We supply parts to hobby dealers, flying clubs and small workshops that build 5-inch freestyle quadcopters. Their pilots fly loops and dives among trees and walls, film them, and crash often. We need an FPV freestyle quadcopter frame, delivered with its four motors and flight camera fitted. The builder adds propellers, battery, control boards and an action camera.

A crash usually breaks one corner of the craft. The owner should be able to renew that corner at the field without taking the board stack apart, and the replacement must be cheap. Bare solder joints lie close to the frame, so touching it must not short them. The craft flies outdoors and lands on damp grass, dust and gravel.

| Subject | Target or limit |
|---|---|
| Volume | 1,000 a year |
| Making cost, as delivered | at most €150 |
| Mass, as delivered | at most 350 g |
| Size without propellers | at most 240 wide, 200 long, 90 mm high |
| Propellers | 127 mm, 5 mm bore, M5 nut; 10 mm between neighbours, 5 mm to the upper body |
| Each motor | 15 N full thrust; 30,000 rpm loaded; 0.078 N m lasting, 0.156 N m peak |
| Supply | four-cell pack, 14.8 V, up to 190 g, held by a 20 mm strap |
| Control boards | 30.5 mm square pattern, M3, and 20 mm square, M2; 20 mm of height, mountings included |
| Flight camera | 22 mm wide, M2 side screws; aim set by hand from 0 to 45° up |
| Action camera | 38 mm cube, up to 120 g, 20 mm strap, looking 20 to 30° up |

# The design

**What flying asks of it**

Four motors at 15 N give 60 N. Fully loaded, and leaving out boards and propellers, the craft weighs 313 g as delivered plus a 190 g battery and a 120 g camera, so that is 60 / 0.623 = 96 m/s². The action camera then presses on its mount with 12 N and the battery on its deck with 18 N, or 23 N when flown without the camera. Each motor also bends whatever carries it. Crash loads are higher and I can't bound them, so I decide which piece breaks and make that one cheap.

**Where the four rotors go**

I put the motor axes 172 mm apart across and 142 mm apart lengthwise. Front and rear propellers then clear each other by 142 − 127 = 15 mm. The tips come within 86 − 63.5 = 22.5 mm of the centre line, and the upper deck is 15 mm wide each side, which leaves 7.5 mm. A square layout with equally long arms has 157.7 mm between axes. Its tips would pass 0.4 mm from the same deck, so it loses.

**Arms that are meant to break**

A one-piece cross needs fewer screws, but one broken arm scraps it. I use four separate arms, clamped between a 2 mm base plate and a 2 mm X-shaped brace. One arm shape serves all four corners, two of them turned over, so the dealer stocks one spare.

The plates and arms are phenolic laminate. Carbon laminate is the real rival: at about 60 GPa against 7 GPa it is far stiffer. But it costs several times as much, conducts, and screens antennas. The €150 limit and the bare solder joints decide for phenolic, which leaves a softer frame.

The arm is 5.5 mm thick and 12.6 mm wide at its root. At the outer clamp screw, 90 mm from the motor axis, 15 N gives 1,350 N mm. The hole leaves 9.5 mm of width, about 46 mm³ of section modulus after the edges are rounded, so the stress is 29 MPa. Phenolic takes about 100 MPa in bending. That leaves out the stress peak at the hole and repeated thrust, so fatigue life isn't shown and must be worked out before release. The tip rises 15 × 80³ / (3 × 7,000 × 160) = 2.3 mm. A 4 mm arm would rise 6 mm, so I don't go thinner.

Each arm has two M3 screws, 13.5 mm apart, which react the thrust with about 100 N at the inner one and 115 N at the outer. At 0.8 N m a screw clamps with roughly 0.8 / (0.2 × 0.003) = 1,300 N. Their threads are in stainless nuts pressed into the brace. The four outer nuts carry studs for the boards, so the arm screws come out from below while the boards stay where they are.

At 1,000 craft a year, routing sheet needs no tooling beyond cutters. A moulded arm would need a tool and would still have to be tough at 5.5 mm.

**Height for boards and camera**

Eight 32 mm aluminium standoffs carry the upper deck. Above the brace that leaves 24.5 mm for the boards; 25 mm standoffs would leave 17.5 mm, below the 20 mm asked. They are turned, with M3 threads at both ends, and anodised against damp.

The flight camera hangs between two 1.5 mm side plates, tabbed into base plate and deck. An upper M2 screw on each side is the pivot. A lower one runs in an arc slot that ends at 0 and 45° and locks the aim by friction. At 45° the 17.5 mm lens rim rises 38 mm above the base plate, 4 mm over the deck's upper face. So the deck has an 18 mm notch in its nose, and the mount above it a scoop.

The action camera sits in a printed cradle that leans back 25°, with a 5 mm lip in front, a tall back and a tunnel for the strap. A mould for a shape this undercut isn't justified at 1,000 a year. PETG prints cheaply and holds its angle, but it is rigid and will crack where a rubbery plastic would give. A cracked cradle can drop the camera on someone, so I print it in TPU. Its four screws also clamp the deck, and TPU would creep from under them, so each runs through a steel bush, 4 mm across and as long as the 2 mm flange is thick. The heads then overlap the TPU by only 0.75 mm. The cradle's angle under 12 N must be tested, and so must a hard pull on its strap. The battery lies behind it on a ribbed 5 mm foam pad.

**Getting 15 N out of each motor**

Geared motors would add weight and parts to break. A bought stator wound for 2,450 rpm/V turns 36,000 rpm unloaded at 14.8 V, so direct drive suits 30,000 rpm. It gives 9.55 / 2,450 = 3.9 mN m per ampere: 0.078 N m at 20 A and 0.156 N m at 40 A, before drag in iron and bearings.

Thrust is less certain. Moving enough air for 15 N through a 127 mm disc takes at least 330 W. The peak is 0.156 × 3,142 = 490 W, so the propeller must be at least 67% efficient. That is a good propeller, and it needs a thrust test.

Two 4 × 9 × 4 mm bearings sit in the turned aluminium base. The propeller is clamped on the cap, so torque goes from magnets to steel ring to cap to hub and needn't pass through the shaft. Thrust pulls the shaft upward. A screw and shim at its foot hold it through an O-ring, which also preloads the bearings. The ring therefore gives a little under thrust.

At 30,000 rpm each 0.39 g magnet pushes outward with 0.00039 × 0.0121 × 3,142² = 47 N. The ring sits outside the magnets, so that load presses them into it and doesn't peel the bond. Cooling air passes through the cap's windows, three vents in the base and the arches between its feet.

**Leads**

Three 20 AWG leads per motor drop through an open slot in the arm's nose, run back beneath it under tape and rise beside the root to the speed controller. This keeps them out of the propeller, but gravel can reach them. Worn leads can short and burn, so this need is missed. A woven abrasion sleeve must cover them from nose to root. I have still to work out its route, because the leads lie side by side beneath the arm but stack one above another beside its root. The camera's 85 mm lead lies in two folds, as slack for tilting.

**Building and mending**

The nuts go into the brace first, and an insulating disc is stuck on the inner five. Base plate, arms and brace are stacked and nine screws run in from below. Standoffs, four of them in heat-shrink, finished motors and leads follow, then the camera between its side plates, the deck, cradle and pad. The side plates are 0.05 mm taller than the standoffs, so the deck clamps them.

To change an arm, the owner removes two arm screws and two motor screws, lifts the tape and tips the motor outward over the nose. With a closed slot he would have to unsolder three leads; through the 6 mm opening their 5.7 mm sleeve slips out with the joints intact. If boards use the 20 mm pattern, that corner's long screw comes out too.

**Against the brief**

- Volume: not shown. Routing, turning and printing need no dedicated moulds except the pad's simple one, but the machine hours for 4,000 arms and 1,000 cradles a year are still to be worked out.
- Cost: not costed; the craft and a spare corner must be priced before release. Phenolic sheet, one arm shape and bought stators serve it.
- Mass: about 313 g by estimate, within 350 g; to be weighed.
- Size: met, 210 × 176 × 76 mm within 240 × 200 × 90 mm.
- Propellers: met, 15 mm between neighbours (10 asked) and 7.5 mm to the upper body (5 asked); shaft and thread are 5 mm and M5.
- Motor: torque just missed, as drag leaves less than 0.078 and 0.156 N m at the shaft. It needs a stator rated above 20 A lasting and 40 A peak; 15 N and 30,000 rpm to be tested together, with winding temperature.
- Supply and battery: met for 14.8 V; the pad and deck carry 23 N, which midway between standoffs 57 mm apart puts at most 23 × 57 / (4 × 9.2) = 36 MPa in the deck's two 6.9 mm rails, against about 100 MPa. A 20 mm strap passes between the standoffs.
- Boards: met, both patterns, with 24.5 mm between brace and deck; 19.5 mm of that lies above the lower board's underside.
- Flight camera: met, 22 mm bay and 0 to 45°; grip of the lock screws to be tested.
- Action camera: met for the 38 mm cube and 20 mm webbing; the 25° angle and the hold of the screws are to be tested in TPU.
- Corner repair: partly met. The 30.5 mm stack stays shut and a new arm needs no soldering. A broken motor still has three joints to remake, so for that the owner needs a portable iron at the field. This stays open: the leads need plugs, or the buyer must agree to soldering. The prongs beside the open lead slot need a crash test.
- Shorts: partly met. The laminate insulates, but nuts and standoffs are metal. So a 35 mm phenolic disc covers the inner nuts, 3.5 mm below the lower board, and heat-shrink covers the four standoffs beside the boards. The studs' collars stay bare, 2 mm below the board and up to 3 mm from the middle of each mounting hole, so the builder must keep solder clear of them until they get insulating sleeves, which the model lacks.
- Damp and gravel: missed for the leads beneath the arms, which gravel can wear; the rest is to be tested. Blackened steel rotor rings would rust, so they are plated with 0.01 mm of nickel. They are turned 0.02 mm wider inside to suit, or the cap's press of 0.07 mm would grow to 0.09 mm.

Two more weak spots are unsolved. The soft arms will limit how sharply the flight controller can be tuned, so their resonance must be calculated, and a stiffer insulating laminate chosen if it is too low. The lens stands up to 4 mm ahead of the base plate's foremost edge, so that plate must grow forward or the camera move back. The arm's nose, which ends in two prongs 4.7 mm wide at their root, will chip first.

I don't accept the unguarded leads beneath the arms. The model that follows has no woven sleeve for them, and it must be added before release.

design.py (build123d, millimetres) builds the pieces and their assembly, and ends with product, the parts list, where each made piece names the folder of its shop programs. Its other words: bodies: what moves as one, the first standing still; joins: how the copies of a body hold; joints: a tree, each at 0 in the pose drawn; holds_by: the pair that keeps a setting, or hand, or load; stops: copies that meet at the end of a range; cables: drawn only; order: each copy with the way it comes from, and how far; show: about six seconds of the product at work; carries: the load of its use; yearly: how many are made in a year; spec: the ratings, loads, sizes and flows of such a product; drives: what moves each axis; tools: tool points with their payload. Part 1 of 2:

FILE: design.py
"""Five-inch freestyle quadcopter frame with four outrunners, flight camera, cradle and battery pad.


The nose points to -y and the craft's left side to +x. Outlines are corners (x, y, radius)."""
from math import atan2, cos, degrees, hypot, radians, sin

from build123d import *


# ---- Layout
MOTOR_X, MOTOR_Y = 86, 71
ARM_ANGLE = degrees(atan2(MOTOR_Y, MOTOR_X))
REACH = hypot(MOTOR_X, MOTOR_Y)
CORNERS = {"front left": (1, -1), "front right": (-1, -1), "rear right": (-1, 1), "rear left": (1, 1)}
ROTOR_PHASES = (55, 42, 2, 25)
PLATE_T, ARM_T, SIDE_T, PAD_T = 2, 5.5, 1.5, 5
POST_LENGTH = 32
POST_ROWS = ((12, -76), (12, -26), (12, 31), (9.5, 73))
POSTS = [(side * x, y) for x, y in POST_ROWS for side in (1, -1)]
BUTTON_HEAD = 1.65                        # the frame stands on its lower screw heads
BASE_Z = BUTTON_HEAD
ARM_Z = BASE_Z + PLATE_T
BRACE_Z = ARM_Z + ARM_T
STACK_Z = BRACE_Z + PLATE_T
TOP_Z = ARM_Z + POST_LENGTH
DECK_Z = TOP_Z + PLATE_T
M3_HOLE, M2_HOLE = 3.1, 2.1
STACK_PITCH, MINI_STACK_PITCH = 30.5, 20  # flight controller patterns: 30.5 x 30.5 M3 and 20 x 20 M2
MINI_STACK_HOLE = 2.2                     # through base plate, arms and brace, for long screws from below
NUT_RADIUS = 8                            # inner arm screws

# ---- Arm: x runs from the middle of the frame to the nose of the pad
ARM_HALF = [(-6, 6.3, 0), (30, 6.3, 300), (95, 5.3, 18), (REACH - 5, 11.2, 6), (REACH + 4, 11.2, 10), (REACH + 21.5, 5, 4.5)]
ARM_EDGE = 1
ROOT_GAP = 0.03                           # the pointed roots bear on one another
ROOT_NOTCH = 3.2                          # round the centre screw
SHAFT_RELIEF = 7
MOTOR_BOLTS = (16, 19)                    # motor foot: four M3 on 16 x 16 or 16 x 19
MOTOR_BOLT_ANGLE = 45
LEAD_SLOT_AT, LEAD_SLOT, LEAD_SLOT_R, LEAD_SLOT_CHAMFER = 16.2, (6, 6.4), 1.3, 0.4
LEAD_GATE = 6                             # opens the slot through the nose, so that the sleeved leads slip out

# ---- Plates: the half on the +x side, from nose to tail
BASE_HALF = [(0, -77, 25), (15.8, -81.2, 3.8), (15.2, -50, 80), (17, -29.5, 12), (21, -24.5, 3), (28, -15, 3), (15, 0, 14),
             (28, 15, 3), (21, 24.5, 3), (15.5, 31, 12), (14, 60, 60), (12.4, 76, 5), (4, 88, 4)]
BASE_WINDOWS = [[(2, -59, 1.2), (6.5, -60.5, 1.2), (6.5, -42, 1.2), (3.5, -42, 1.2)],
                [(2.5, 43, 1.2), (9, 43, 1.2), (8, 59, 1.2), (2.5, 56, 1.2)]]
BASE_NOSE_WINDOW = [(0, -61, 1.2), (-6.5, -73, 1.2), (6.5, -73, 1.2)]
TIE_SLOTS, TIE_SLOT = (63, 71, 82), (9, 3.5)
BRACE_LOBE, BRACE_HALF_WIDTH, BRACE_CORNER = 31.5, 6.3, 2
BRACE_WAIST, BRACE_THROAT = (12, 14), (10, 24)   # where the flanks meet, and the radius there
BRACE_CHAMFER = 0.5
NOSE_NOTCH_Y, NOSE_NOTCH_R = -74.8, 9     # room for the lens
TOP_HALF_WIDTH, TOP_NOSE_Y = 15, -79
TOP_TAIL = [(TOP_HALF_WIDTH, 34, 40), (12.4, 76, 2.8), (6.9, 76, 2.8), (0, 56, 4)]
TOP_TAIL_WINDOW = [(10.8, 35, 1.2), (9.3, 65, 1.2), (2.5, 53, 1.2)]
TOP_NOSE_WINDOW = [(0, -38, 2), (-7, -59, 2), (7, -59, 2)]   # under the cradle
CROSS_HALF = [(0, -4, 1.5), (8.1, -14, 1.2), (8.1, -3, 2), (3.5, 4, 1.5), (8.1, 12, 2), (8.1, 20, 1.2), (0, 11.5, 1.5)]
PAD_HALF = [(13.2, -21, 1.5), (13.2, 27.5, 1.5), (8.8, 27.5, 2), (8.8, 39, 8), (3.5, 50, 3)]
PAD_WINDOW = [(0, 47, 2), (-4.6, 28, 2), (4.6, 28, 2)]
TREAD_PITCH, TREAD_GROOVE, TREAD_ANGLE = 2, (1.2, 0.5), 45   # the pad's ribs grip the battery

# ---- Side plates: y along the frame, height above the base plate
CAMERA_WIDTH = 22                         # bay for a mini camera; a micro goes in on spacers
TAB_Y, TAB_LENGTH, TAB_HEIGHT, TAB_PLAY = -53, 19, 1.8, 0.1
TAB_THICKEST = SIDE_T + 0.1               # the slots take the thickest sheet; their inner flanks locate the camera
TAB_RELIEF, RELIEF_R = 2, 0.9             # cutter reliefs let square tabs fill square slots
LOWER_RELIEF, UPPER_RELIEF, SLOT_RELIEF = 2.5, 1.2, 1
SIDE_PINCH = 0.05                         # the top plate springs so far to reach the standoffs, and clamps the side plates
SIDE_HEIGHT = POST_LENGTH + SIDE_PINCH
SIDE_FRONT = [(-72.5, SIDE_HEIGHT, 1), (-72.5, 27, 6), (-68, 19, 12), (-72.5, 9, 10), (-72.5, 0, 1)]
SIDE_REAR = [(-30, 0, 1), (-30, 5, 2), (-36.5, 8, 3), (-34.5, 17, 20), (-30, SIDE_HEIGHT, 1)]
SIDE_WINDOW = [(-42, 25, 1.2), (-60.5, 25, 1.2), (-49, 16.5, 1.5)]
SIDE_SLOT_AT, SIDE_SLOT, SIDE_SLOT_ANGLE = (-43, 10), (7, 2), -12
SIDE_HOLE_AT = (-40.5, 15.5)
PIVOT_Y, PIVOT_HEIGHT = -61.5, 20.3
TILT, TILT_MAX = 25, 45

# ---- Standoffs and nuts
POST_END_D, POST_END, POST_WAIST_D, POST_TAPER = 5.2, 5.5, 4.4, 0.7
KNURL_ROWS, KNURL_GROOVE = 5, (0.7, 0.2)   # turned rings part the knurl into rows; its rolled teeth are drawn plain
POST_BORE, POST_THREAD = 2.5, 7
NUT_FLANGE_D, NUT_FLANGE, NUT_SHANK_D, NUT_SHANK, NUT_HOLE = 6, 1, 4.48, 1.9, 4.4   # knurled shank
STUD_THREAD, STUD_COLLAR = 9, 3           # a board on the rings stands 4 mm clear of the nuts
STUD_TAP, STUD_DRILL = 3.2, 4
RING_BORE, RING_CORD = 2.8, 2
DISC_D, DISC_T, DISC_HOLE = 35, 0.5, 4.6  # lies on the inner nuts, between the studs; its holes pass M2 spacers
SHRINK_WALL, SHRINK_GRIP = 0.3, 0.04      # heat-shrink on the standoffs beside the boards
BREAK = 0.3                               # lead-in on turned ends

# ---- Cradle: y along the frame, height above the top plate
CRADLE_TILT, CRADLE_HALF_WIDTH, CRADLE_EDGE = 25, TOP_HALF_WIDTH, 0.8
SEAT_Y, SEAT_HEIGHT, SEAT_LENGTH = -42.7, 9.6, 39.5    # for a 38 mm cube camera on foam
TONGUE, LIP, CRADLE_WALL = 32, 5, 2.4
TONGUE_HALF = [(CRADLE_HALF_WIDTH + 0.4, 9, 0), (13.6, 23, 30), (11.5, TONGUE + 0.2, 5), (1, TONGUE + 0.2, 0)]
RIB_COUNT, RIB_PITCH, RIB_FROM, RIB_GROOVE, RIB_DEPTH = 9, 2.6, 6, (18, 1.4), 0.5
CRADLE_THROAT, CRADLE_TOE_Y, CRADLE_HEEL = (-71.8, 10.5), -74.6, (-21.6, 3.2)
LIP_HALF_WIDTH, LIP_CORNER, CHEEK_Y, CHEEK_R = 10.4, 3, (-69.5, -74.5), 10
STRAP_AT, STRAP_SLOT = (17.5, -5.8), (21.5, 3.4)          # for 20 mm webbing
CRADLE_FLANGE, CRADLE_HOLE, CRADLE_EAR = 2, 3.95, 5.9
CRADLE_BUSH_D = 4                                      # bushes let the screws clamp the deck without squeezing the TPU
CRADLE_NICHE = 6.5                                     # runs out at the top, for a screw on a straight 1/4 inch bit
SCOOP_R, SCOOP_HEIGHT = 10.2, 5.5                      # clears the lens at full tilt

# ---- Motor, size 2207, 12 slots and 14 poles: heights above the arm, x toward the arm's nose
MOTOR_D = 27.6
FOOT_D, FOOT_STEP_D, FOOT_CONE, FOOT_GROOVE_D, FOOT_GROOVE = 24, 26, 1.2, 24.6, (2.2, 3.2)
MOTOR_BASE_D, MOTOR_BASE_T = 27.4, 4.5
LEG_WIDTH, ARCH_R = 5.4, 6                                     # cooling air leaves by the arches between four legs
VENT_RADIUS, VENT, VENT_ANGLES = 9, (8, 3.4), (90, 180, 270)
STATOR_D, STATOR_T, STATOR_BORE, STATOR_Z = 22, 7, 11, 6.9     # the coils keep 1 mm from deck, screw tips and cap
STATOR_TOP = STATOR_Z + STATOR_T
SLOTS, YOKE_D, TOOTH, SHOE, SLOT_MOUTH = 12, 13.4, 1.5, 0.7, 1.3
COIL_FROM, COIL_TO, COIL_WIDTH, COIL_END = 6.9, 10.1, 3.5, 1.4
SHOULDER_D, TUBE_D = 12.6, 10.96
BEARING_SEAT_D, BEARING_STEP_D = 8.99, 7.9                     # seats N7
BEARING_BORE, BEARING_D, BEARING_T, INNER_RING_D = 4, 9, 4, 5.6   # 684ZZ
BALLS, BALL_D, BALL_CIRCLE = 8, 1.3, 6.5
BEARING_Z = (1.3, STATOR_TOP - BEARING_T)
RING_Z, RING_TOP, RING_ID = 5, 15.1, 25.4
RING_SEAT_D, RING_SEAT = 26, 1.3
POLES, MAGNET_ID, MAGNET_OD, MAGNET_ARC, GROOVE_ARC = 14, 22.5, 25.8, 21.5, 22
SPIGOT_D, CAP_ID, CAP_UNDER = 26.07, 23.5, 16.3
CAP_RIM_TOP, SPOKE_END, CAP_TOP, CAP_FLAT_D = 16.1, 17.4, 20.3, 12
SPUR, SPUR_LAND = 0.5, 0.3                                     # a spur on each spoke bites into the propeller's hub
SPOKES, SPOKE_WIDTH, HUB_FILLET = 6, 1.7, 2.6
SHAFT_D, SHAFT_TOP, SHAFT_THREAD, CENTRE_D = 5, 35.5, 9, 2.2   # propeller seat M5 x 0.8
SEAT_D = 5.03                                                  # ground h6, pressed into the cap's H7 bore
JOURNAL_D, COLLAR_D, COLLAR, STEP_D = 3.99, 6.5, 1, 5.2
PRELOAD_BORE, PRELOAD_CORD, PRELOAD_ROOM = 3.8, 1, 0.8         # an O-ring preloads the bearings and takes up end play
SHAFT_FOOT = BEARING_Z[0] - PRELOAD_ROOM                       # the shim seats on the shaft, so its screw never loads the balls
SHAFT_TAP, SHAFT_DRILL, SHIM_T = 5.4, 6.2, 0.5

# ---- Leads
LEAD_D, LEAD_PITCH = 1.5, 1.6             # 20 AWG, thin-wall silicone
SHEATH, SHEATH_WALL, SHEATH_TAIL = (5.7, 2.5), 0.4, 4
NOTCH_FROM, NOTCH_TO, NOTCH_WIDTH, NOTCH_R = 6.6, 11.2, 6, 1.7   # the leads drop through the deck and leave under its rim
EXIT_FROM, EXIT_RADIUS, LEAD_BEND = 11.8, 13, 3 * LEAD_D
EXIT_Z = 2 * LEAD_BEND - ARM_T - SHEATH[1] / 2
NOTCH_TOP = EXIT_Z + SHEATH[1] / 2
TAPE_FROM, TAPE_LENGTH, TAPE_WIDTH, TAPE_T = 68, 26, 8.6, 0.2
PHASE_Y, PHASE_PITCH = 19.5, 2.4          # the tinned ends stand at the pads of a 36 mm speed controller
SH_HEAD, SH_PLUG, SH_PITCH, VIDEO_D = (5, 2.9), (4, 2, 5), 1, 0.8         # JST SH
SH_DEPTH, SH_GRIP = 3.2, 0.04                                             # the plug's ribs grip in the socket
VIDEO_PLUG_Y, FOLD_Y, FOLD_R = -28, (-27, -47), (4.5, 2.7)                # the video lead's slack lies in two folds

# ---- Flight camera, a bought mini unit: z along the lens from the pivot's plane, y up
PIVOT_HOLE, LOCK_HOLE = (3.2, 0), (-3, -1.8)   # (y, z) of the M2 holes in each side
SIDE_TAP, WASHER_T = 4.1, 0.3
HOUSING_BACK, HOUSING_FRONT, HOUSING_NOSE_D, HOUSING_R = -5.5, 7.5, 15, 3
BACK_T, BACK_SCREWS, BACK_HOLE, BACK_TAP = 4.5, ((7.3, 7.3), (-7.3, -7.3)), 1.8, 4.2
BACK_Z, SOCKET_Y = HOUSING_BACK - BACK_T, 5.6
LENS_THREAD, LENS_PITCH, LOCK_RING_T = 12, 0.5, 2   # S-mount, M12 x 0.5
LENS_BACK, LENS_NECK, LENS_HEAD, LENS_FRONT = 1, 10, 13, 19.5
LENS_NECK_D, LENS_D, GLASS_D, GLASS_Z = 14, 17.5, 15, 17.4
BAFFLE_D, BAFFLE_Z, ELEMENT_D, ELEMENT_Z = 8, 16.4, 4, 15

UP = (Align.CENTER, Align.CENTER, Align.MIN)
DOWN = (Align.CENTER, Align.CENTER, Align.MAX)


def polar(radius, angle):
    return radius * cos(radians(angle)), radius * sin(radians(angle))


def turned(x, y, angle):
    c, s = polar(1, angle)
    return x * c - y * s, x * s + y * c


def flipped(corners):
    return [(-x, y, r) for x, y, r in reversed(corners)]


def both_sides(half):
    return half + flipped([corner for corner in half if corner[0]])


def outline(corners, plane=Plane.XY):
    """A polygon with a radius at each corner."""
    points = [corner[:2] for corner in corners]
    if sum(a[0] * b[1] - a[1] * b[0] for a, b in zip(points, points[1:] + points[:1])) < 0:
        points.reverse()
    with BuildSketch(plane) as shape:
        Polygon(*points, align=None)
        for x, y, radius in corners:
            if radius:
                fillet(shape.vertices().sort_by_distance((x, y, 0))[0], radius)
    return shape.sketch


def section(points):
    """Half the section (radius, z) of a round piece."""
    return outline([(r, z, 0) for r, z in points], Plane.XZ)


def sector(inner_d, outer_d, arc):
    with BuildSketch() as shape:
        Circle(outer_d / 2)
        Circle(inner_d / 2, mode=Mode.SUBTRACT)
        Polygon((0, 0), polar(outer_d, -arc / 2), polar(outer_d, arc / 2), align=None, mode=Mode.INTERSECT)
    return shape.sketch


STUDS = [(sx * STACK_PITCH / 2, sy * STACK_PITCH / 2) for sx, sy in CORNERS.values()]
NUT_X, NUT_Y = polar(NUT_RADIUS, ARM_ANGLE)
NUTS = [(0, 0)] + [(sx * NUT_X, sy * NUT_Y) for sx, sy in CORNERS.values()]
MOTOR_HOLES = [polar(MOTOR_BOLTS[1 - k % 2] / 2, MOTOR_BOLT_ANGLE + 90 * k) for k in range(4)]
SIDE_X = CAMERA_WIDTH / 2
LOCK_RADIUS = hypot(LOCK_HOLE[0] - PIVOT_HOLE[0], LOCK_HOLE[1] - PIVOT_HOLE[1])
LOCK_ANGLE = degrees(atan2(LOCK_HOLE[0] - PIVOT_HOLE[0], PIVOT_HOLE[1] - LOCK_HOLE[1]))



def arm_blank():
    return outline(ARM_HALF + [(x, -y, r) for x, y, r in reversed(ARM_HALF)])


def arm_quadrant():
    """The quarter of the frame that one arm may fill."""
    far = 2 * REACH
    with BuildSketch() as shape:
        with Locations(Rot(0, 0, -ARM_ANGLE) * Pos(ROOT_GAP, ROOT_GAP)):
            Rectangle(far, far, align=Align.MIN)
    return shape.sketch


def lead_slot():
    with BuildSketch() as shape:
        with Locations((REACH + LEAD_SLOT_AT, 0)):
            RectangleRounded(*LEAD_SLOT, LEAD_SLOT_R)
    return shape.sketch


def make_arm():
    """One piece serves all four places: two are turned over. With its two screws out, it slides from the clamp."""
    with BuildPart() as arm:
        extrude(arm_blank(), ARM_T)
        rims = arm.edges().group_by(Axis.Z)
        fillet([edge for edge in rims[0] + rims[-1] if edge.center().X > 0], ARM_EDGE)
        extrude(arm_quadrant(), ARM_T + 1, both=True, mode=Mode.INTERSECT)
        with BuildSketch():
            Circle(ROOT_NOTCH / 2)
            with Locations((NUT_RADIUS, 0), turned(STACK_PITCH / 2, STACK_PITCH / 2, -ARM_ANGLE)):
                Circle(M3_HOLE / 2)
            with Locations(turned(MINI_STACK_PITCH / 2, MINI_STACK_PITCH / 2, -ARM_ANGLE)):
                Circle(MINI_STACK_HOLE / 2)
            with Locations((REACH, 0)):
                Circle(SHAFT_RELIEF / 2)
                with PolarLocations(sum(MOTOR_BOLTS) / 4, 4, MOTOR_BOLT_ANGLE):
                    SlotCenterToCenter((MOTOR_BOLTS[1] - MOTOR_BOLTS[0]) / 2, M3_HOLE)
        extrude(amount=ARM_T, mode=Mode.SUBTRACT)
        extrude(lead_slot(), ARM_T, mode=Mode.SUBTRACT)
        mouths = arm.edges(Select.LAST).group_by(Axis.Z)
        chamfer(mouths[0] + mouths[-1], LEAD_SLOT_CHAMFER)
        with Locations((REACH + LEAD_SLOT_AT, 0, 0)):
            Box(LEAD_SLOT_AT, LEAD_GATE, ARM_T, align=(Align.MIN, Align.CENTER, Align.MIN), mode=Mode.SUBTRACT)
    return arm.part


def tab_slot(x):
    """Takes a side plate's lower tab, with a cutter relief at each corner."""
    flank, end = (TAB_THICKEST + TAB_PLAY) / 2, (TAB_LENGTH + TAB_PLAY) / 2
    rear = [(flank, end - TAB_RELIEF, 0), (flank + SLOT_RELIEF, end - TAB_RELIEF, RELIEF_R), (flank + SLOT_RELIEF, end, RELIEF_R)]
    half = [(u, -v, r) for u, v, r in reversed(rear)] + rear
    return [(x + u, TAB_Y + v, r) for u, v, r in both_sides(half)]


def make_base_plate():
    with BuildPart() as plate:
        extrude(outline(both_sides(BASE_HALF)), PLATE_T)
        pairs = [*BASE_WINDOWS, tab_slot(SIDE_X + TAB_THICKEST / 2)]
        for window in [BASE_NOSE_WINDOW, *pairs, *map(flipped, pairs)]:
            extrude(outline(window), PLATE_T, mode=Mode.SUBTRACT)
        with BuildSketch():
            with Locations(*POSTS, *STUDS, *NUTS):
                Circle(M3_HOLE / 2)
            with GridLocations(MINI_STACK_PITCH, MINI_STACK_PITCH, 2, 2):
                Circle(MINI_STACK_HOLE / 2)
            with Locations(*[(0, y) for y in TIE_SLOTS]):
                SlotOverall(*TIE_SLOT)
        extrude(amount=PLATE_T, mode=Mode.SUBTRACT)
    return plate.part


def brace_outline():
    lobe = [(*turned(BRACE_LOBE, side * BRACE_HALF_WIDTH, ARM_ANGLE), BRACE_CORNER) for side in (-1, 1)]
    rear = [*lobe, (0, *BRACE_THROAT)]
    front = [(x, -y, r) for x, y, r in reversed(rear)]
    return outline(both_sides([*front, (BRACE_WAIST[0], 0, BRACE_WAIST[1]), *rear]))


def make_brace():
    with BuildPart() as brace:
        extrude(brace_outline(), PLATE_T)
        chamfer(brace.edges().group_by(Axis.Z)[-1], BRACE_CHAMFER)
        with BuildSketch():
            with Locations(*NUTS, *STUDS):
                Circle(NUT_HOLE / 2)
            with GridLocations(MINI_STACK_PITCH, MINI_STACK_PITCH, 2, 2):
                Circle(MINI_STACK_HOLE / 2)
        extrude(amount=PLATE_T, mode=Mode.SUBTRACT)
    return brace.part


def make_top_plate():
    notch_y = NOSE_NOTCH_Y + NOSE_NOTCH_R
    nose = [(NOSE_NOTCH_R, notch_y, NOSE_NOTCH_R - 0.5), (NOSE_NOTCH_R, TOP_NOSE_Y, 2.9), (TOP_HALF_WIDTH, TOP_NOSE_Y, 2.9)]
    floor, end = SIDE_X - TAB_PLAY / 2, (TAB_LENGTH + TAB_PLAY) / 2
    rear = [(floor, end - TAB_RELIEF, 0), (floor - SLOT_RELIEF, end - TAB_RELIEF, RELIEF_R), (floor - SLOT_RELIEF, end, RELIEF_R),
            (TOP_HALF_WIDTH, end, 1)]
    notch = [(x, TAB_Y - y, r) for x, y, r in reversed(rear)] + [(x, TAB_Y + y, r) for x, y, r in rear]
    with BuildPart() as plate:
        extrude(outline(both_sides(nose + notch + TOP_TAIL)), PLATE_T)
        for window in (TOP_NOSE_WINDOW, both_sides(CROSS_HALF), TOP_TAIL_WINDOW, flipped(TOP_TAIL_WINDOW)):
            extrude(outline(window), PLATE_T, mode=Mode.SUBTRACT)
        with Locations(*POSTS):
            Hole(M3_HOLE / 2)
    return plate.part


def tab(level, way, relief):
    """A tab on the edge at that level, from front to rear, with a cutter relief at each root."""
    corners = []
    for end in (-1, 1):
        root = TAB_Y + end * TAB_LENGTH / 2
        outer, floor = root + end * TAB_RELIEF, level - way * relief
        half = [(outer, level, 0), (outer, floor, RELIEF_R), (root, floor, RELIEF_R), (root, level + way * TAB_HEIGHT, 0.5)]
        corners += half[::-end]
    return corners


def make_side_plate():
    rim = SIDE_FRONT + tab(0, -1, LOWER_RELIEF) + SIDE_REAR + tab(SIDE_HEIGHT, 1, UPPER_RELIEF)[::-1]
    with BuildPart() as plate:
        extrude(outline(rim), SIDE_T)
        extrude(outline(SIDE_WINDOW), SIDE_T, mode=Mode.SUBTRACT)
        with BuildSketch():
            with Locations((PIVOT_Y, PIVOT_HEIGHT), SIDE_HOLE_AT):
                Circle(M2_HOLE / 2)
            with Locations(SIDE_SLOT_AT):
                SlotOverall(*SIDE_SLOT, rotation=SIDE_SLOT_ANGLE)
            with BuildLine(mode=Mode.PRIVATE):   # the ends of the lock screw's slot limit the tilt
                swing = CenterArc((PIVOT_Y, PIVOT_HEIGHT), LOCK_RADIUS, LOCK_ANGLE - TILT_MAX, TILT_MAX)
            SlotArc(swing, M2_HOLE)
        extrude(amount=SIDE_T, mode=Mode.SUBTRACT)
    return plate.part


# ---- Frame fittings

def post_end():
    """Outside (radius, z) of a standoff's knurled end, from its chamfer to the waist."""
    end, (width, depth), pitch = POST_END_D / 2, KNURL_GROOVE, POST_END / KNURL_ROWS
    rings = [(end - depth * (side == 0), row * pitch + side * width / 2) for row in range(1, KNURL_ROWS) for side in (-1, 0, 1)]
    return [(end, BREAK), *rings, (end, POST_END), (POST_WAIST_D / 2, POST_END + POST_TAPER)]


def make_standoff():
    lower = [(POST_BORE / 2, POST_THREAD), (1.5, POST_THREAD), (1.5, 0), (POST_END_D / 2 - BREAK, 0), *post_end()]
    with BuildPart() as post:
        revolve(section(lower + [(r, POST_LENGTH - z) for r, z in reversed(lower)]), Axis.Z)
    return post.part


def press_shank(flange):
    """Outside of a nut that is pressed into the brace, from the end of its shank to the top of its flange."""
    shank = NUT_SHANK_D / 2
    return [(1.5, -NUT_SHANK), (shank - BREAK, -NUT_SHANK), (shank, BREAK - NUT_SHANK), (shank, 0),
            (NUT_FLANGE_D / 2, 0), (NUT_FLANGE_D / 2, flange), (1.5, flange)]


def make_board_standoff():
    """A blind insert nut for the outer arm screw, with a stud for the boards; it stays in the brace when the arm is changed."""
    top, tapped, drilled = STUD_COLLAR + STUD_THREAD, STUD_TAP - NUT_SHANK, STUD_DRILL - NUT_SHANK
    with BuildPart() as stud:
        revolve(section([*press_shank(STUD_COLLAR), (1.5, top - BREAK), (1.5 - BREAK, top), (0, top),
                         (0, drilled), (POST_BORE / 2, drilled), (POST_BORE / 2, tapped), (1.5, tapped)]), Axis.Z)
    return stud.part


def make_insert_nut():
    with BuildPart() as nut:
        revolve(section(press_shank(NUT_FLANGE)), Axis.Z)
    return nut.part


def make_damper_ring():
    return o_ring(RING_BORE, RING_CORD)


def make_board_disc():
    """Keeps the lower board's solder joints off the nuts."""
    with BuildPart() as disc:
        Cylinder(DISC_D / 2, DISC_T, align=UP)
        with GridLocations(MINI_STACK_PITCH, MINI_STACK_PITCH, 2, 2):
            Hole(DISC_HOLE / 2)
    return disc.part


def make_standoff_sleeve():
    return washer(POST_END_D - SHRINK_GRIP, POST_END_D + 2 * SHRINK_WALL, POST_LENGTH - 2 * BREAK)


def make_cradle_bush():
    return washer(M3_HOLE, CRADLE_BUSH_D, CRADLE_FLANGE)


def make_battery_pad():
    (width, depth), length = TREAD_GROOVE, PAD_HALF[-1][1] - PAD_HALF[0][1]
    with BuildPart() as pad:
        extrude(outline(both_sides(PAD_HALF)), PAD_T)
        for window in (both_sides(CROSS_HALF), PAD_WINDOW):
            extrude(outline(window), PAD_T, mode=Mode.SUBTRACT)
        with BuildSketch(Plane.YZ.rotated((0, 0, TREAD_ANGLE))):
            with Locations((0, PAD_T)), GridLocations(TREAD_PITCH, 0, length // TREAD_PITCH + 5, 1):
                Polygon((0, -depth), (width, depth), (-width, depth), align=None)
        extrude(amount=length, both=True, mode=Mode.SUBTRACT)
    return pad.part


def on_seat(along, up):
    """(y, height) of a point measured forward along the cradle's seat and square to it."""
    y, height = turned(-along, up, -CRADLE_TILT)
    return SEAT_Y + y, SEAT_HEIGHT + height


def make_cradle():
    """Open mount for a cube action camera, which a strap through the slot holds."""
    front = SEAT_LENGTH + CRADLE_WALL
    profile = [(CRADLE_TOE_Y, 0, 0), (CRADLE_HEEL[0], 0, 0), (*CRADLE_HEEL, 1.2), (*on_seat(-CRADLE_WALL, 2), 10),
               (*on_seat(-CRADLE_WALL, TONGUE), 1), (*on_seat(0, TONGUE), 1), (*on_seat(0, 0), 1),
               (*on_seat(SEAT_LENGTH, 0), 1), (*on_seat(SEAT_LENGTH, LIP), 1), (*on_seat(front, LIP), 1),
               (*on_seat(front, -2), 5), (*CRADLE_THROAT, 12)]
    tongue = Plane((0, *on_seat(0, 0)), x_dir=(1, 0, 0), z_dir=(0, *polar(1, 180 - CRADLE_TILT)))
    past = CRADLE_HALF_WIDTH + 2
    lip_half = [(LIP_HALF_WIDTH + 0.3, 1.2, 0), (LIP_HALF_WIDTH - 0.1, LIP + 0.2, LIP_CORNER), (1, LIP + 0.2, 0)]
    ahead = on_seat(front + 2, 0)[0]
    cheek = [(past, SEAT_Y, 0), (CRADLE_HALF_WIDTH + 0.1, SEAT_Y, 0), (CRADLE_HALF_WIDTH + 0.1, CHEEK_Y[0], CHEEK_R),
             (LIP_HALF_WIDTH, CHEEK_Y[1], 0), (LIP_HALF_WIDTH, ahead, 0), (past, ahead, 0)]
    with BuildPart() as cradle:
        extrude(outline(profile, Plane.YZ), CRADLE_HALF_WIDTH, both=True)
        flanks = cradle.edges().group_by(Axis.X)
        fillet([edge for edge in flanks[0] + flanks[-1] if edge.center().Z > 0.1], CRADLE_EDGE)
        for half, plane in ((TONGUE_HALF, tongue), (lip_half, tongue.offset(front))):
            shoulder = half + [(1, TONGUE + 2, 0), (past, TONGUE + 2, 0), (past, half[0][1], 0)]
            for corners in (shoulder, flipped(shoulder)):
                extrude(outline(corners, plane), 2 * CRADLE_WALL, both=True, mode=Mode.SUBTRACT)
        for corners in (cheek, flipped(cheek)):   # the flanks blend into the narrow lip
            extrude(outline(corners, Plane.XY.offset(CRADLE_FLANGE)), TONGUE, mode=Mode.SUBTRACT)
        with BuildSketch(tongue):
            with Locations(*[(0, RIB_FROM + k * RIB_PITCH) for k in range(RIB_COUNT)]):
                SlotOverall(*RIB_GROOVE)
        extrude(amount=-RIB_DEPTH, taper=30, mode=Mode.SUBTRACT)
        with BuildSketch(Plane.YZ):
            with Locations(on_seat(*STRAP_AT)):
                RectangleRounded(*STRAP_SLOT, 1.2, rotation=-CRADLE_TILT)
        extrude(amount=past, both=True, mode=Mode.SUBTRACT)
        with Locations((0, NOSE_NOTCH_Y, SCOOP_HEIGHT - SCOOP_R)):
            Sphere(SCOOP_R, rotation=(90, 0, -90), mode=Mode.SUBTRACT)
        with BuildSketch():   # ears for the front screws
            with Locations(*[(x, y + CRADLE_EAR / 2) for x, y in POSTS[:2]]):
                SlotCenterToCenter(CRADLE_EAR, CRADLE_EAR, rotation=90)
        extrude(amount=CRADLE_FLANGE)
        with BuildSketch(Plane.XY.offset(CRADLE_FLANGE)):   # niches for the heads, open to the sides and upward
            for x, y in POSTS[:4]:
                SlotCenterPoint((x * 1.3, y), (x, y), CRADLE_NICHE)
        extrude(amount=2 * TONGUE, mode=Mode.SUBTRACT)
        with Locations(*POSTS[:4]):
            Cylinder(CRADLE_HOLE / 2, CRADLE_FLANGE, align=UP, mode=Mode.SUBTRACT)
    return cradle.part


# ---- Motor

def wedge(count, width, root):
    """The gap, about +x, between two of so many spokes or legs of that width."""
    tip = width / 2 / sin(radians(180 / count))
    x, y = polar(MOTOR_D * 0.7, 180 / count)
    return outline([(tip, 0, root), (tip + x, -y, 0), (tip + x, y, 0)])


def make_motor_base():
    seat, step, tube = BEARING_SEAT_D / 2, BEARING_STEP_D / 2, TUBE_D / 2
    lower, upper = BEARING_Z[0] + BEARING_T, BEARING_Z[1]
    with BuildPart() as base:
        revolve(section([(seat + BREAK, 0), (FOOT_D / 2, 0), (FOOT_STEP_D / 2, FOOT_CONE), (FOOT_STEP_D / 2, FOOT_GROOVE[0]),
                         (FOOT_GROOVE_D / 2, FOOT_GROOVE[0]), (FOOT_GROOVE_D / 2, FOOT_GROOVE[1]), (MOTOR_BASE_D / 2, FOOT_GROOVE[1]),
                         (MOTOR_BASE_D / 2, MOTOR_BASE_T), (SHOULDER_D / 2, MOTOR_BASE_T), (SHOULDER_D / 2, STATOR_Z),
                         (tube, STATOR_Z), (tube, STATOR_TOP - BREAK), (tube - BREAK, STATOR_TOP), (seat + BREAK, STATOR_TOP),
                         (seat, STATOR_TOP - BREAK), (seat, upper), (step, upper), (step, lower), (seat, lower), (seat, BREAK)]), Axis.Z)
        with BuildSketch():
            with Locations(*MOTOR_HOLES):
                Circle(1.5)
            for angle in VENT_ANGLES:
                with Locations(polar(VENT_RADIUS, angle)):
                    SlotOverall(*VENT, rotation=angle + 90)
            add(lead_notch(NOTCH_TO))
        extrude(amount=MOTOR_BASE_T, mode=Mode.SUBTRACT)
        extrude(lead_notch(MOTOR_D), NOTCH_TOP, mode=Mode.SUBTRACT)
        with BuildSketch():
            with PolarLocations(0, len(MOTOR_HOLES)):
                add(wedge(len(MOTOR_HOLES), LEG_WIDTH, ARCH_R))
        extrude(amount=FOOT_CONE, mode=Mode.SUBTRACT)
    return base.part


def lead_notch(end):
    half = NOTCH_WIDTH / 2
    return outline([(x, y, NOTCH_R) for x, y in ((NOTCH_FROM, -half), (end, -half), (end, half), (NOTCH_FROM, half))])


def make_stator():
    with BuildPart() as stator:
        with BuildSketch(Plane.XY.offset(STATOR_Z)):
            Circle(STATOR_D / 2)
            Circle(STATOR_D / 2 - SHOE, mode=Mode.SUBTRACT)
            with PolarLocations(STATOR_D / 2, SLOTS, 180 / SLOTS):
                Rectangle(4 * SHOE, SLOT_MOUTH, mode=Mode.SUBTRACT)
            with PolarLocations(0, SLOTS):
                Rectangle((STATOR_D - SHOE) / 2, TOOTH, align=(Align.MIN, Align.CENTER))
            Circle(YOKE_D / 2)
            Circle(STATOR_BORE / 2, mode=Mode.SUBTRACT)
        extrude(amount=STATOR_T)
    return stator.part


def make_winding():
    """A coil on each tooth, joined underneath into three phases."""
    with BuildPart() as winding:
        with BuildSketch(*[Plane.YZ.rotated((0, 0, k * 360 / SLOTS)).offset(COIL_FROM) for k in range(SLOTS)]):
            with Locations((0, STATOR_Z + STATOR_T / 2)):
                RectangleRounded(COIL_WIDTH, STATOR_T + 2 * COIL_END, 1.4)
                Rectangle(TOOTH, STATOR_T, mode=Mode.SUBTRACT)
        extrude(amount=COIL_TO - COIL_FROM)
        with BuildSketch(Plane.XY.offset(STATOR_Z - 0.9 * COIL_END)):
            Circle(COIL_FROM + 1.2)
            Circle(COIL_FROM + 0.4, mode=Mode.SUBTRACT)
        extrude(amount=COIL_END / 2)
    return winding.part


def make_bearing_outer_ring():
    """Carries the balls and shields"""
    with BuildPart() as ring:
        Cylinder(BEARING_D / 2, BEARING_T, align=UP)
        Hole(INNER_RING_D / 2 + 0.05)
        with Locations((0, 0, 0), (0, 0, BEARING_T)):
            Cylinder(BEARING_STEP_D / 2, 2 * BREAK, mode=Mode.SUBTRACT)
        with Locations((0, 0, BEARING_T / 2)), PolarLocations(BALL_CIRCLE / 2, BALLS):
            Sphere(BALL_D / 2)
    return ring.part


def make_bearing_inner_ring():
    with BuildPart() as ring:
        add(washer(BEARING_BORE, INNER_RING_D, BEARING_T))
        with Locations((0, 0, BEARING_T / 2)):
            Torus(BALL_CIRCLE / 2, BALL_D / 2 + 0.01, mode=Mode.SUBTRACT)
    return ring.part


def make_motor_cap():
    bore, spigot, spur = SHAFT_D / 2, SPIGOT_D / 2, CAP_FLAT_D / 2
    with BuildPart() as cap:
        revolve(section([(bore, CAP_UNDER + BREAK), (bore + BREAK, CAP_UNDER), (CAP_ID / 2, CAP_UNDER), (CAP_ID / 2, STATOR_TOP),
                         (spigot - BREAK, STATOR_TOP), (spigot, STATOR_TOP + BREAK), (spigot, RING_TOP), (MOTOR_D / 2, RING_TOP),
                         (MOTOR_D / 2, SPOKE_END), (spur, CAP_TOP + SPUR), (spur - SPUR_LAND, CAP_TOP + SPUR),
                         (spur - SPUR_LAND - SPUR, CAP_TOP), (bore, CAP_TOP)]), Axis.Z)
        with BuildSketch(Plane.XY.offset(CAP_RIM_TOP)):
            with PolarLocations(0, SPOKES, 180 / SPOKES):
                add(wedge(SPOKES, SPOKE_WIDTH, HUB_FILLET))
        extrude(amount=CAP_TOP + SPUR - CAP_RIM_TOP, mode=Mode.SUBTRACT)
    return cap.part


def make_rotor_ring():
    """Closes the magnets' flux path; its grooves space them. Sizes hold after plating with 0.01 mm of nickel."""
    groove = sector(MAGNET_ID, MAGNET_OD, GROOVE_ARC)
    with BuildPart() as ring:
        with BuildSketch(Plane.XY.offset(RING_Z)):
            Circle(MOTOR_D / 2)
            Circle(RING_ID / 2, mode=Mode.SUBTRACT)
            with PolarLocations(0, POLES):
                add(groove, mode=Mode.SUBTRACT)
        extrude(amount=RING_TOP - RING_Z)
        with Locations((0, 0, RING_TOP)):
            Cylinder(RING_SEAT_D / 2, RING_SEAT, align=DOWN, mode=Mode.SUBTRACT)
    return ring.part


def make_magnet():
    with BuildPart() as magnet:
        extrude(sector(MAGNET_ID, MAGNET_OD - 0.06, MAGNET_ARC), STATOR_T, dir=(0, 0, 1))
    return magnet.part


def make_motor_shaft():
    """The propeller nut clamps the cap against the collar."""
    journal, neck = JOURNAL_D / 2, CAP_UNDER - COLLAR
    with BuildPart() as shaft:
        revolve(section([(0, SHAFT_FOOT), (journal - BREAK, SHAFT_FOOT), (journal, SHAFT_FOOT + BREAK), (journal, STATOR_TOP),
                         (STEP_D / 2, STATOR_TOP), (STEP_D / 2, neck), (COLLAR_D / 2, neck), (COLLAR_D / 2, CAP_UNDER),
                         (SEAT_D / 2, CAP_UNDER), (SEAT_D / 2, CAP_TOP - BREAK), (SHAFT_D / 2, CAP_TOP),
                         (SHAFT_D / 2, SHAFT_TOP - 2 * BREAK), (SHAFT_D / 2 - 2 * BREAK, SHAFT_TOP),
                         (CENTRE_D / 2, SHAFT_TOP), (0, SHAFT_TOP - CENTRE_D * cos(radians(30)))]), Axis.Z)
        with Locations((0, 0, SHAFT_FOOT)):
            Cylinder(1, SHAFT_TAP, align=UP, mode=Mode.SUBTRACT)
            Cylinder(0.8, SHAFT_DRILL, align=UP, mode=Mode.SUBTRACT)
    return shaft.part


def make_lead_sleeve():
    """Heat-shrink over the three leads, from the motor base through the nose and on under the arm, whose edges it keeps off them."""
    with BuildPart() as sleeve:
        with BuildSketch(Plane.YZ.offset(EXIT_RADIUS)) as mouth:
            with Locations((0, EXIT_Z)):
                SlotOverall(*SHEATH)
                SlotOverall(*[size - 2 * SHEATH_WALL for size in SHEATH], mode=Mode.SUBTRACT)
        extrude(amount=NOTCH_TO - EXIT_RADIUS)
        bend = Axis((EXIT_RADIUS, 0, EXIT_Z - LEAD_BEND), (0, 1, 0))
        revolve(mouth.sketch, bend, 180)
        extrude(mouth.sketch.rotate(bend, 180), SHEATH_TAIL, dir=(-1, 0, 0))
    return sleeve.part


def make_lead_tape():
    room = 1.5 * LEAD_PITCH
    half = [(TAPE_WIDTH / 2, 0, 0), (room, 0, 0), (room, -LEAD_PITCH, 0.7)]
    back = [(room + TAPE_T, -LEAD_PITCH - TAPE_T, 0.9), (room + TAPE_T, -TAPE_T, 0), (TAPE_WIDTH / 2, -TAPE_T, 0)]
    with BuildPart() as tape:
        extrude(outline(half + flipped(half) + flipped(back) + back, Plane.YZ), TAPE_LENGTH)
    return tape.part


# ---- Flight camera: the outside of the bought unit

def make_camera_housing():
    rise = HOUSING_FRONT - HOUSING_BACK
    with BuildPart() as housing:
        with BuildSketch(Plane.XY.offset(HOUSING_BACK)):
            RectangleRounded(CAMERA_WIDTH, CAMERA_WIDTH, HOUSING_R)
        extrude(amount=rise)
        with Locations((0, 0, HOUSING_BACK)):
            Cone(HOUSING_NOSE_D / 2 + rise, HOUSING_NOSE_D / 2, rise, align=UP, mode=Mode.INTERSECT)
        Hole(LENS_THREAD / 2)
        with Locations(*[(x, y, HOUSING_BACK) for x, y in BACK_SCREWS]):
            Cylinder(0.8, BACK_TAP, align=UP, mode=Mode.SUBTRACT)
        with Locations(*side_holes(SIDE_X)):
            Cylinder(1, SIDE_TAP, align=DOWN, mode=Mode.SUBTRACT)
    return housing.part


def side_holes(x):
    """Both pivot holes, then both lock holes, each with z pointing out."""
    return [Pos(side * x, y, z) * Rot(0, side * 90, 0) for y, z in (PIVOT_HOLE, LOCK_HOLE) for side in (1, -1)]


def make_camera_back():
    """The cover, with the socket for the lead."""
    with BuildPart() as back:
        with BuildSketch():
            RectangleRounded(CAMERA_WIDTH - 2 * BREAK, CAMERA_WIDTH - 2 * BREAK, HOUSING_R - BREAK)
        extrude(amount=BACK_T)
        with Locations((0, SOCKET_Y)):
            Box(SH_PLUG[0] - SH_GRIP, SH_PLUG[1], SH_DEPTH, align=UP, mode=Mode.SUBTRACT)
        with Locations(*BACK_SCREWS):
            Hole(BACK_HOLE / 2)
    return back.part


def make_camera_plug():
    with BuildPart() as plug:
        Box(*SH_PLUG, align=DOWN)
    return plug.part


def make_video_plug():
    with BuildPart() as plug:
        Box(SH_HEAD[0], SH_PLUG[2], SH_HEAD[1], align=(Align.CENTER, Align.MIN, Align.MIN))
    return plug.part


def make_lens_barrel():
    thread, rim = LENS_THREAD / 2, LENS_D / 2
    with BuildPart() as barrel:
        revolve(section([(0, LENS_BACK), (thread, LENS_BACK), (thread, LENS_NECK), (LENS_NECK_D / 2, LENS_NECK),
                         (LENS_NECK_D / 2, LENS_HEAD), (rim - 1, LENS_HEAD), (rim, LENS_HEAD + 1), (rim, LENS_FRONT - 0.4),
                         (rim - 0.4, LENS_FRONT), (GLASS_D / 2 + 0.3, LENS_FRONT), (GLASS_D / 2, LENS_FRONT - 0.6),
                         (GLASS_D / 2, GLASS_Z), (BAFFLE_D / 2, GLASS_Z), (BAFFLE_D / 2, BAFFLE_Z), (ELEMENT_D / 2, BAFFLE_Z),
                         (ELEMENT_D / 2, ELEMENT_Z), (0, ELEMENT_Z)]), Axis.Z)
    return barrel.part


def glass(d, edge, crown):
    with BuildPart() as element:
        with BuildSketch(Plane.XZ):
            with BuildLine():
                Polyline((0, edge + crown), (0, 0), (d / 2, 0), (d / 2, edge))
                TangentArc((0, edge + crown), (d / 2, edge), tangent=(1, 0))
            make_face()
        revolve(axis=Axis.Z)
    return element.part


def make_front_glass():
    return glass(GLASS_D, 0.9, 1.5)


def make_lens_element():
    return glass(ELEMENT_D, 0.8, 0.6)


def make_lock_ring():
    return washer(LENS_THREAD, HOUSING_NOSE_D, LOCK_RING_T)


# ---- Standard parts

def washer(bore, d, thickness):
    with BuildPart() as ring:
        Cylinder(d / 2, thickness, align=UP)
        Hole(bore / 2)
    return ring.part


def o_ring(bore, cord):
    with BuildPart() as ring:
        Torus((bore + cord) / 2, cord / 2)
    return ring.part


def screw(d, length, head_d, head, crown, key, cross=False):
    """crown: the radius that rounds the head; key: its hexagon socket, or the span of its cross."""
    with BuildPart() as part:
        Cylinder(head_d / 2, head, align=UP)
        fillet(part.edges().sort_by(Axis.Z)[-1], crown)
        Cylinder(d / 2, length, align=DOWN)
        chamfer(part.edges().sort_by(Axis.Z)[0], 0.12 * d)
        with BuildSketch(Plane.XY.offset(head)):
            if cross:
                Rectangle(key, key / 4)
                Rectangle(key / 4, key)
            else:
                RegularPolygon(key / 2, 6, major_radius=False)
        extrude(amount=-0.55 * head, mode=Mode.SUBTRACT)
    return part.part


def make_frame_screw():
    return screw(3, 8, 5.7, BUTTON_HEAD, 1.4, 2)


def make_arm_screw():
    return screw(3, 10, 5.7, BUTTON_HEAD, 1.4, 2)


def make_cradle_screw():
    return screw(3, 10, 5.5, 3, 0.3, 2.5)


def make_motor_screw():
    return screw(3, 10, 5.5, 3, 0.3, 2.5)


def make_shaft_screw():
    return screw(2, 5, 3.8, 2, 0.2, 1.5)


def make_camera_screw():
    return screw(2, 5, 4, 1.6, 0.8, 2.2, cross=True)


def make_back_screw():
    return screw(1.6, 8, 3.2, 1.3, 0.6, 1.7, cross=True)


def make_shim():
    return washer(2.7, 6, SHIM_T)


def make_camera_washer():
    return washer(2.2, 5, WASHER_T)


def make_preload_ring():
    return o_ring(PRELOAD_BORE, PRELOAD_CORD)

# ---- Places

OVER = Rot(180, 0, 0)
HEADINGS = [degrees(atan2(sy * MOTOR_Y, sx * MOTOR_X)) for sx, sy in CORNERS.values()]
MOTOR_AT = [(sx * MOTOR_X, sy * MOTOR_Y, BRACE_Z) for sx, sy in CORNERS.values()]
ARMS = [Rot(0, 0, heading) * (Pos(0, 0, ARM_Z) if sx == sy else Pos(0, 0, BRACE_Z) * OVER)
        for heading, (sx, sy) in zip(HEADINGS, CORNERS.values())]
MOTORS = [Pos(at) * Rot(0, 0, heading) for at, heading in zip(MOTOR_AT, HEADINGS)]
ROTORS = [Pos(at) * Rot(0, 0, phase) for at, phase in zip(MOTOR_AT, ROTOR_PHASES)]
PIVOT = (0, PIVOT_Y, ARM_Z + PIVOT_HEIGHT)
CAMERA = Pos(PIVOT) * Rot(90 - TILT, 0, 0) * Pos(0, -PIVOT_HOLE[0], -PIVOT_HOLE[1])
SOCKET = CAMERA * Pos(0, SOCKET_Y, BACK_Z + SH_DEPTH)

if __name__ == "__main__":
    arm, side_plate, standoff, stud, nut = make_arm(), make_side_plate(), make_standoff(), make_board_standoff(), make_insert_nut()
    damper, frame_screw, arm_screw, cradle_screw = make_damper_ring(), make_frame_screw(), make_arm_screw(), make_cradle_screw()
    motor_base, stator, winding, sleeve, tape = make_motor_base(), make_stator(), make_winding(), make_lead_sleeve(), make_lead_tape()
    outer_ring, inner_ring, shim, shaft_screw = make_bearing_outer_ring(), make_bearing_inner_ring(), make_shim(), make_shaft_screw()
    cap, rotor_ring, magnet, shaft = make_motor_cap(), make_rotor_ring(), make_magnet(), make_motor_shaft()
    motor_screw, preload_ring = make_motor_screw(), make_preload_ring()
    camera_washer, camera_screw, back_screw = make_camera_washer(), make_camera_screw(), make_back_screw()
    post_sleeve, bush = make_standoff_sleeve(), make_cradle_bush()
    assembly = Compound(children=[
        Pos(0, 0, BASE_Z) * make_base_plate(),  # Base plate-1
        *[place * arm for place in ARMS],  # Arm
        Pos(0, 0, BRACE_Z) * make_brace(),  # Brace-1
        *[Pos(x, y, STACK_Z) * nut for x, y in NUTS],  # Insert nut
        *[Pos(x, y, BASE_Z) * OVER * arm_screw for x, y in NUTS + STUDS],  # Arm screw
        *[Pos(x, y, STACK_Z) * stud for x, y in STUDS],  # Board standoff
        *[Pos(x, y, STACK_Z + STUD_COLLAR + RING_CORD / 2) * damper for x, y in STUDS],  # Damper ring
        Pos(0, 0, STACK_Z + NUT_FLANGE) * make_board_disc(),  # Board disc-1
        *[Pos(x, y, ARM_Z) * standoff for x, y in POSTS],  # Standoff
        *[Pos(x, y, ARM_Z + BREAK) * post_sleeve for x, y in POSTS[2:6]],  # Standoff sleeve
        *[Pos(x, y, BASE_Z) * OVER * frame_screw for x, y in POSTS],  # Frame screw
        *[Pos(x, y, DECK_Z) * frame_screw for x, y in POSTS[4:]],  # Frame screw
        *[Plane.YZ.offset(x).location * Pos(0, ARM_Z) * side_plate for x in (SIDE_X, -SIDE_X - SIDE_T)],  # Side plate
        Pos(0, 0, TOP_Z) * make_top_plate(),  # Top plate-1
        Pos(0, 0, DECK_Z) * make_battery_pad(),  # Battery pad-1
        Pos(0, 0, DECK_Z) * make_cradle(),  # Cradle-1
        *[Pos(x, y, DECK_Z) * bush for x, y in POSTS[:4]],  # Cradle bush
        *[Pos(x, y, DECK_Z + CRADLE_FLANGE) * cradle_screw for x, y in POSTS[:4]],  # Cradle screw
        *[place * motor_base for place in MOTORS],  # Motor base
        *[place * Pos(x, y, -ARM_T) * OVER * motor_screw for place in MOTORS for x, y in MOTOR_HOLES[::2]],  # Motor screw
        *[place * stator for place in MOTORS],  # Stator
        *[place * winding for place in MOTORS],  # Winding
        *[place * Pos(0, 0, z) * outer_ring for place in MOTORS for z in BEARING_Z],  # Bearing outer ring
        *[place * Pos(0, 0, z) * inner_ring for place in ROTORS for z in BEARING_Z],  # Bearing inner ring
        *[place * cap for place in ROTORS],  # Motor cap
        *[place * rotor_ring for place in ROTORS],  # Rotor ring
        *[place * Pos(0, 0, STATOR_Z) * Rot(0, 0, k * 360 / POLES) * magnet for place in ROTORS for k in range(POLES)],  # Magnet
        *[place * shaft for place in ROTORS],  # Motor shaft
        *[place * Pos(0, 0, SHAFT_FOOT + PRELOAD_ROOM / 2) * preload_ring for place in ROTORS],  # Preload ring
        *[place * Pos(0, 0, SHAFT_FOOT - SHIM_T) * shim for place in ROTORS],  # Shim
        *[place * Pos(0, 0, SHAFT_FOOT - SHIM_T) * OVER * shaft_screw for place in ROTORS],  # Shaft screw
        *[place * sleeve for place in MOTORS],  # Lead sleeve
        *[Rot(0, 0, heading) * Pos(TAPE_FROM, 0, ARM_Z) * tape for heading in HEADINGS],  # Lead tape
        CAMERA * make_camera_housing(),  # Camera housing-1
        SOCKET * make_camera_plug(),  # Camera plug-1
        CAMERA * Pos(0, 0, BACK_Z) * make_camera_back(),  # Camera back-1
        *[CAMERA * Pos(x, y, BACK_Z) * OVER * back_screw for x, y in BACK_SCREWS],  # Back screw
        CAMERA * make_lens_barrel(),  # Lens barrel-1
        CAMERA * Pos(0, 0, GLASS_Z) * make_front_glass(),  # Front glass-1
        CAMERA * Pos(0, 0, ELEMENT_Z) * make_lens_element(),  # Lens element-1
        CAMERA * Pos(0, 0, HOUSING_FRONT) * make_lock_ring(),  # Lock ring-1
        *[CAMERA * place * camera_washer for place in side_holes(SIDE_X + SIDE_T)],  # Camera washer
        *[CAMERA * place * camera_screw for place in side_holes(SIDE_X + SIDE_T + WASHER_T)],  # Camera screw
        Pos(0, VIDEO_PLUG_Y, ARM_Z) * make_video_plug(),  # Video plug-1
    ])


# ---- Product

def copies(piece, count, first=1):
    return [f"{piece}-{k}" for k in range(first, first + count)]


def of_motor(k, piece, count=1):
    return copies(piece, count, k * count + 1)


def thread(male, d, pitch, start, end, at=(0, 0)):
    return {"male": male, "d": d, "pitch": pitch, "from": [*at, start], "to": [*at, end]}


def put(names, way, travel):
    return {"put": names, "from": list(way), "travel": travel}


def heading_of(place, x, y, z):
    return list((place * Pos(x, y, z)).position - place.position)


def rotor_body(k):
    return [name for piece, count in (("Motor cap", 1), ("Rotor ring", 1), ("Magnet", POLES), ("Motor shaft", 1),
                                      ("Bearing inner ring", 2), ("Preload ring", 1), ("Shim", 1), ("Shaft screw", 1))
            for name in of_motor(k, piece, count)]


def motor_joins(k):
    """Shaft and ring are bonded as well as pressed, and the sleeve is potted in its notch to relieve the coil ends"""
    n = k + 1
    return [[f"Stator-{n}", f"Motor base-{n}", "glue"], [f"Lead sleeve-{n}", f"Motor base-{n}", "glue"],
            [f"Motor shaft-{n}", f"Motor cap-{n}", "press"], [f"Rotor ring-{n}", f"Motor cap-{n}", "press"],
            *[[name, f"Motor base-{n}", "press"] for name in of_motor(k, "Bearing outer ring", 2)],
            *[[name, f"Rotor ring-{n}", "glue"] for name in of_motor(k, "Magnet", POLES)],
            [f"Lead tape-{n}", f"Arm-{n}", "glue"]]


ABOVE, BELOW = (0, 0, 1), (0, 0, -1)
BEHIND = heading_of(CAMERA, 0, 0, -1)


def motor_steps(k):
    """The rotor is balanced before it goes in; shaft and motor screws take medium threadlocker"""
    n = k + 1
    lower, upper = zip(of_motor(k, "Bearing outer ring", 2), of_motor(k, "Bearing inner ring", 2))
    return [{"group": f"rotor {n}", "steps": [
                {"put": [f"Motor cap-{n}"]}, put([f"Motor shaft-{n}"], BELOW, 25), put([f"Rotor ring-{n}"], BELOW, 15),
                put(of_motor(k, "Magnet", POLES), BELOW, 15)]},
            {"group": f"motor {n}", "steps": [
                {"put": [f"Motor base-{n}"]}, put(list(lower), BELOW, 10), put(list(upper), ABOVE, 10),
                put([f"Stator-{n}", f"Winding-{n}"], ABOVE, 12), put([f"@rotor {n}"], ABOVE, 18),
                put([f"Preload ring-{n}"], BELOW, 6), put([f"Shim-{n}"], BELOW, 6), put([f"Shaft screw-{n}"], BELOW, 10)]},
            put([f"@motor {n}"], ABOVE, 15), put(of_motor(k, "Motor screw", 2), BELOW, 14),
            {"put": [f"Lead sleeve-{n}"], "in_place": "threaded"},   # the sleeved leads slip into the open nose as one bundle
            put([f"Lead tape-{n}"], BELOW, 8)]


def motor_lead(k, lane):
    """One phase: out through the sleeve, down the nose, under the arm, along its flank behind the standoff, and up to its pad."""
    sx, sy = list(CORNERS.values())[k]
    across, under = (1 - lane) * LEAD_PITCH, ARM_Z - LEAD_PITCH / 2
    flank, level = ARM_HALF[0][1] + LEAD_PITCH / 2, ARM_Z + (2.5 - lane) * LEAD_PITCH
    edge, out = 57 - 6 * lane, BRACE_Z + EXIT_Z
    c, s = polar(1, ARM_ANGLE)
    turn_x = ((PHASE_Y + LEAD_BEND) * c - flank - LEAD_BEND) / s
    turn_u = turn_x * c + (PHASE_Y + LEAD_BEND) * s
    back, drop = polar(LEAD_BEND, 19)
    along_arm = [((REACH + EXIT_FROM - back, across, out + LEAD_BEND - drop), (drop / back, 0, -1)),
                 ((REACH + EXIT_FROM, across, out), (1, 0, 0)),
                 ((REACH + EXIT_RADIUS, across, out), (1, 0, 0)),
                 ((REACH + EXIT_RADIUS + LEAD_BEND, across, out - LEAD_BEND), (0, 0, -1)),
                 ((REACH + EXIT_RADIUS, across, out - 2 * LEAD_BEND), (-1, 0, 0)),
                 ((REACH + EXIT_RADIUS - SHEATH_TAIL, across, out - 2 * LEAD_BEND), (-1, 0, 0)),
                 ((TAPE_FROM + TAPE_LENGTH + 2, across, under), (-1, 0, 0)),
                 ((TAPE_FROM - 2, across, under), (-1, 0, 0)),
                 ((edge, flank - 0.6, under), (-1, 0.25, 0)),
                 ((edge - 6, flank, (under + level + 0.4) / 2), (-1, 0, 0.6 - 0.2 * lane)),
                 ((edge - 12, flank, level), (-1, 0, 0)),
                 ((turn_u, flank, level), (-1, 0, 0))]
    way = [((*turned(*at[:2], ARM_ANGLE), at[2]), (*turned(*to[:2], ARM_ANGLE), to[2])) for at, to in along_arm]
    pad_x = (2.5 - lane) * PHASE_PITCH
    way += [((turn_x, PHASE_Y, level), (-1, 0, 0)), ((pad_x, PHASE_Y, level + turn_x - pad_x), (0, 0, 1)),
            ((pad_x, PHASE_Y, STACK_Z + STUD_COLLAR + RING_CORD + 1), (0, 0, 1))]
    return {"d": LEAD_D, "finish": "black rubber",
            "through": [["frame", [sx * at[0], sy * at[1], at[2]], [sx * to[0], sy * to[1], to[2]]] for at, to in way]}


def camera_lead(lane, colour):
    """85 mm long: it reaches any edge of a flight controller on the studs, with slack for the whole tilt."""
    x, z = (lane - 1) * SH_PITCH, ARM_Z + SH_HEAD[1] / 2
    (rear, front), (upper, lower) = FOLD_Y, FOLD_R
    middle = z + 2 * lower
    folds = [((rear, middle + 2 * upper), (1, 0)), ((rear + upper, middle + upper), (0, -1)), ((rear, middle), (-1, 0)),
             ((front, middle), (-1, 0)), ((front - lower, z + lower), (0, -1)), ((front, z), (1, 0)), ((VIDEO_PLUG_Y, z), (1, 0))]
    start = (SOCKET * Pos(x, 0, -SH_PLUG[2])).position
    return {"d": VIDEO_D, "finish": f"{colour} plastic",
            "through": [["camera", list(start), BEHIND], *[["frame", [x, *at], [0, *to]] for at, to in folds]]}


CARBON = {"material": "phenolic laminate", "finish": "#2b2b2e plastic"}
ALUMINIUM = "aluminium 6061-T6"
BLUE, BLACK_NICKEL = "#1a9be0 anodised aluminium", "blackened steel"
WOUND_STATOR = "wound brushless motor stator 2207, 12 slots, 2450 KV, 14.8 V 40 A, with three tinned 20 AWG leads"
FPV_CAMERA = "mini FPV camera 22 mm with 1.8 mm lens, analogue video, 5 V 0.6 W"
ROTOR_NAMES = [f"{corner} rotor" for corner in CORNERS]
CAMERA_PARTS = ["Camera housing-1", "Camera back-1", *copies("Back screw", 2), "Lens barrel-1", "Front glass-1", "Lens element-1", "Lock ring-1"]
HOUSING_THREADS = [thread(False, LENS_THREAD, LENS_PITCH, HOUSING_FRONT, HOUSING_BACK),
                   *[thread(False, 1.6, 0.35, HOUSING_BACK, HOUSING_BACK + BACK_TAP, at) for at in BACK_SCREWS],
                   *[{"male": False, "d": 2, "pitch": 0.4, "from": list(place.position), "to": list((place * Pos(0, 0, -SIDE_TAP)).position)}
                     for place in side_holes(SIDE_X)]]

product = {
    "name": "FPV freestyle quadcopter frame",
    "yearly": 1000,
    "pieces": {
        "Base plate": {"folder": "base_plate", **CARBON},
        "Arm": {"folder": "arm", **CARBON},
        "Brace": {"folder": "brace", **CARBON},
        "Top plate": {"folder": "top_plate", **CARBON},
        "Side plate": {"folder": "side_plate", **CARBON},
        "Standoff": {"folder": "standoff", "material": ALUMINIUM, "finish": "#303033 anodised aluminium",
                     "threads": [thread(False, 3, 0.5, 0, POST_THREAD), thread(False, 3, 0.5, POST_LENGTH, POST_LENGTH - POST_THREAD)]},
        "Board standoff": {"folder": "board_standoff", "material": "stainless steel 304", "finish": "stainless steel"},   # an arm's nut too
        "Insert nut": {"folder": "insert_nut", "material": "stainless steel 304", "finish": "blackened steel"},
        "Battery pad": {"folder": "battery_pad", "material": "foam", "finish": "#343235 plastic"},
        "Cradle": {"folder": "cradle", "material": "TPU", "finish": "#242427 plastic"},
        "Cradle bush": {"bought": "spacer sleeve 4 x 3.1 x 2 mm", "material": "stainless steel 304", "finish": "stainless steel", "grams": 0.08},
        "Motor base": {"folder": "motor_base", "material": ALUMINIUM, "finish": "#38383b anodised aluminium"},
        "Motor cap": {"folder": "motor_cap", "material": "aluminium 7075-T6", "finish": BLUE},
        "Rotor ring": {"folder": "rotor_ring", "material": "free-cutting steel 11SMnPb30", "finish": "nickel"},
        "Motor shaft": {"folder": "motor_shaft", "material": "stainless steel 420", "finish": "stainless steel"},
        "Stator": {"bought": WOUND_STATOR, "material": "electrical steel M270-35A", "finish": "#39463f paint", "grams": 7.8},
        "Winding": {"bought": WOUND_STATOR, "material": "copper", "finish": "copper", "grams": 4.5},
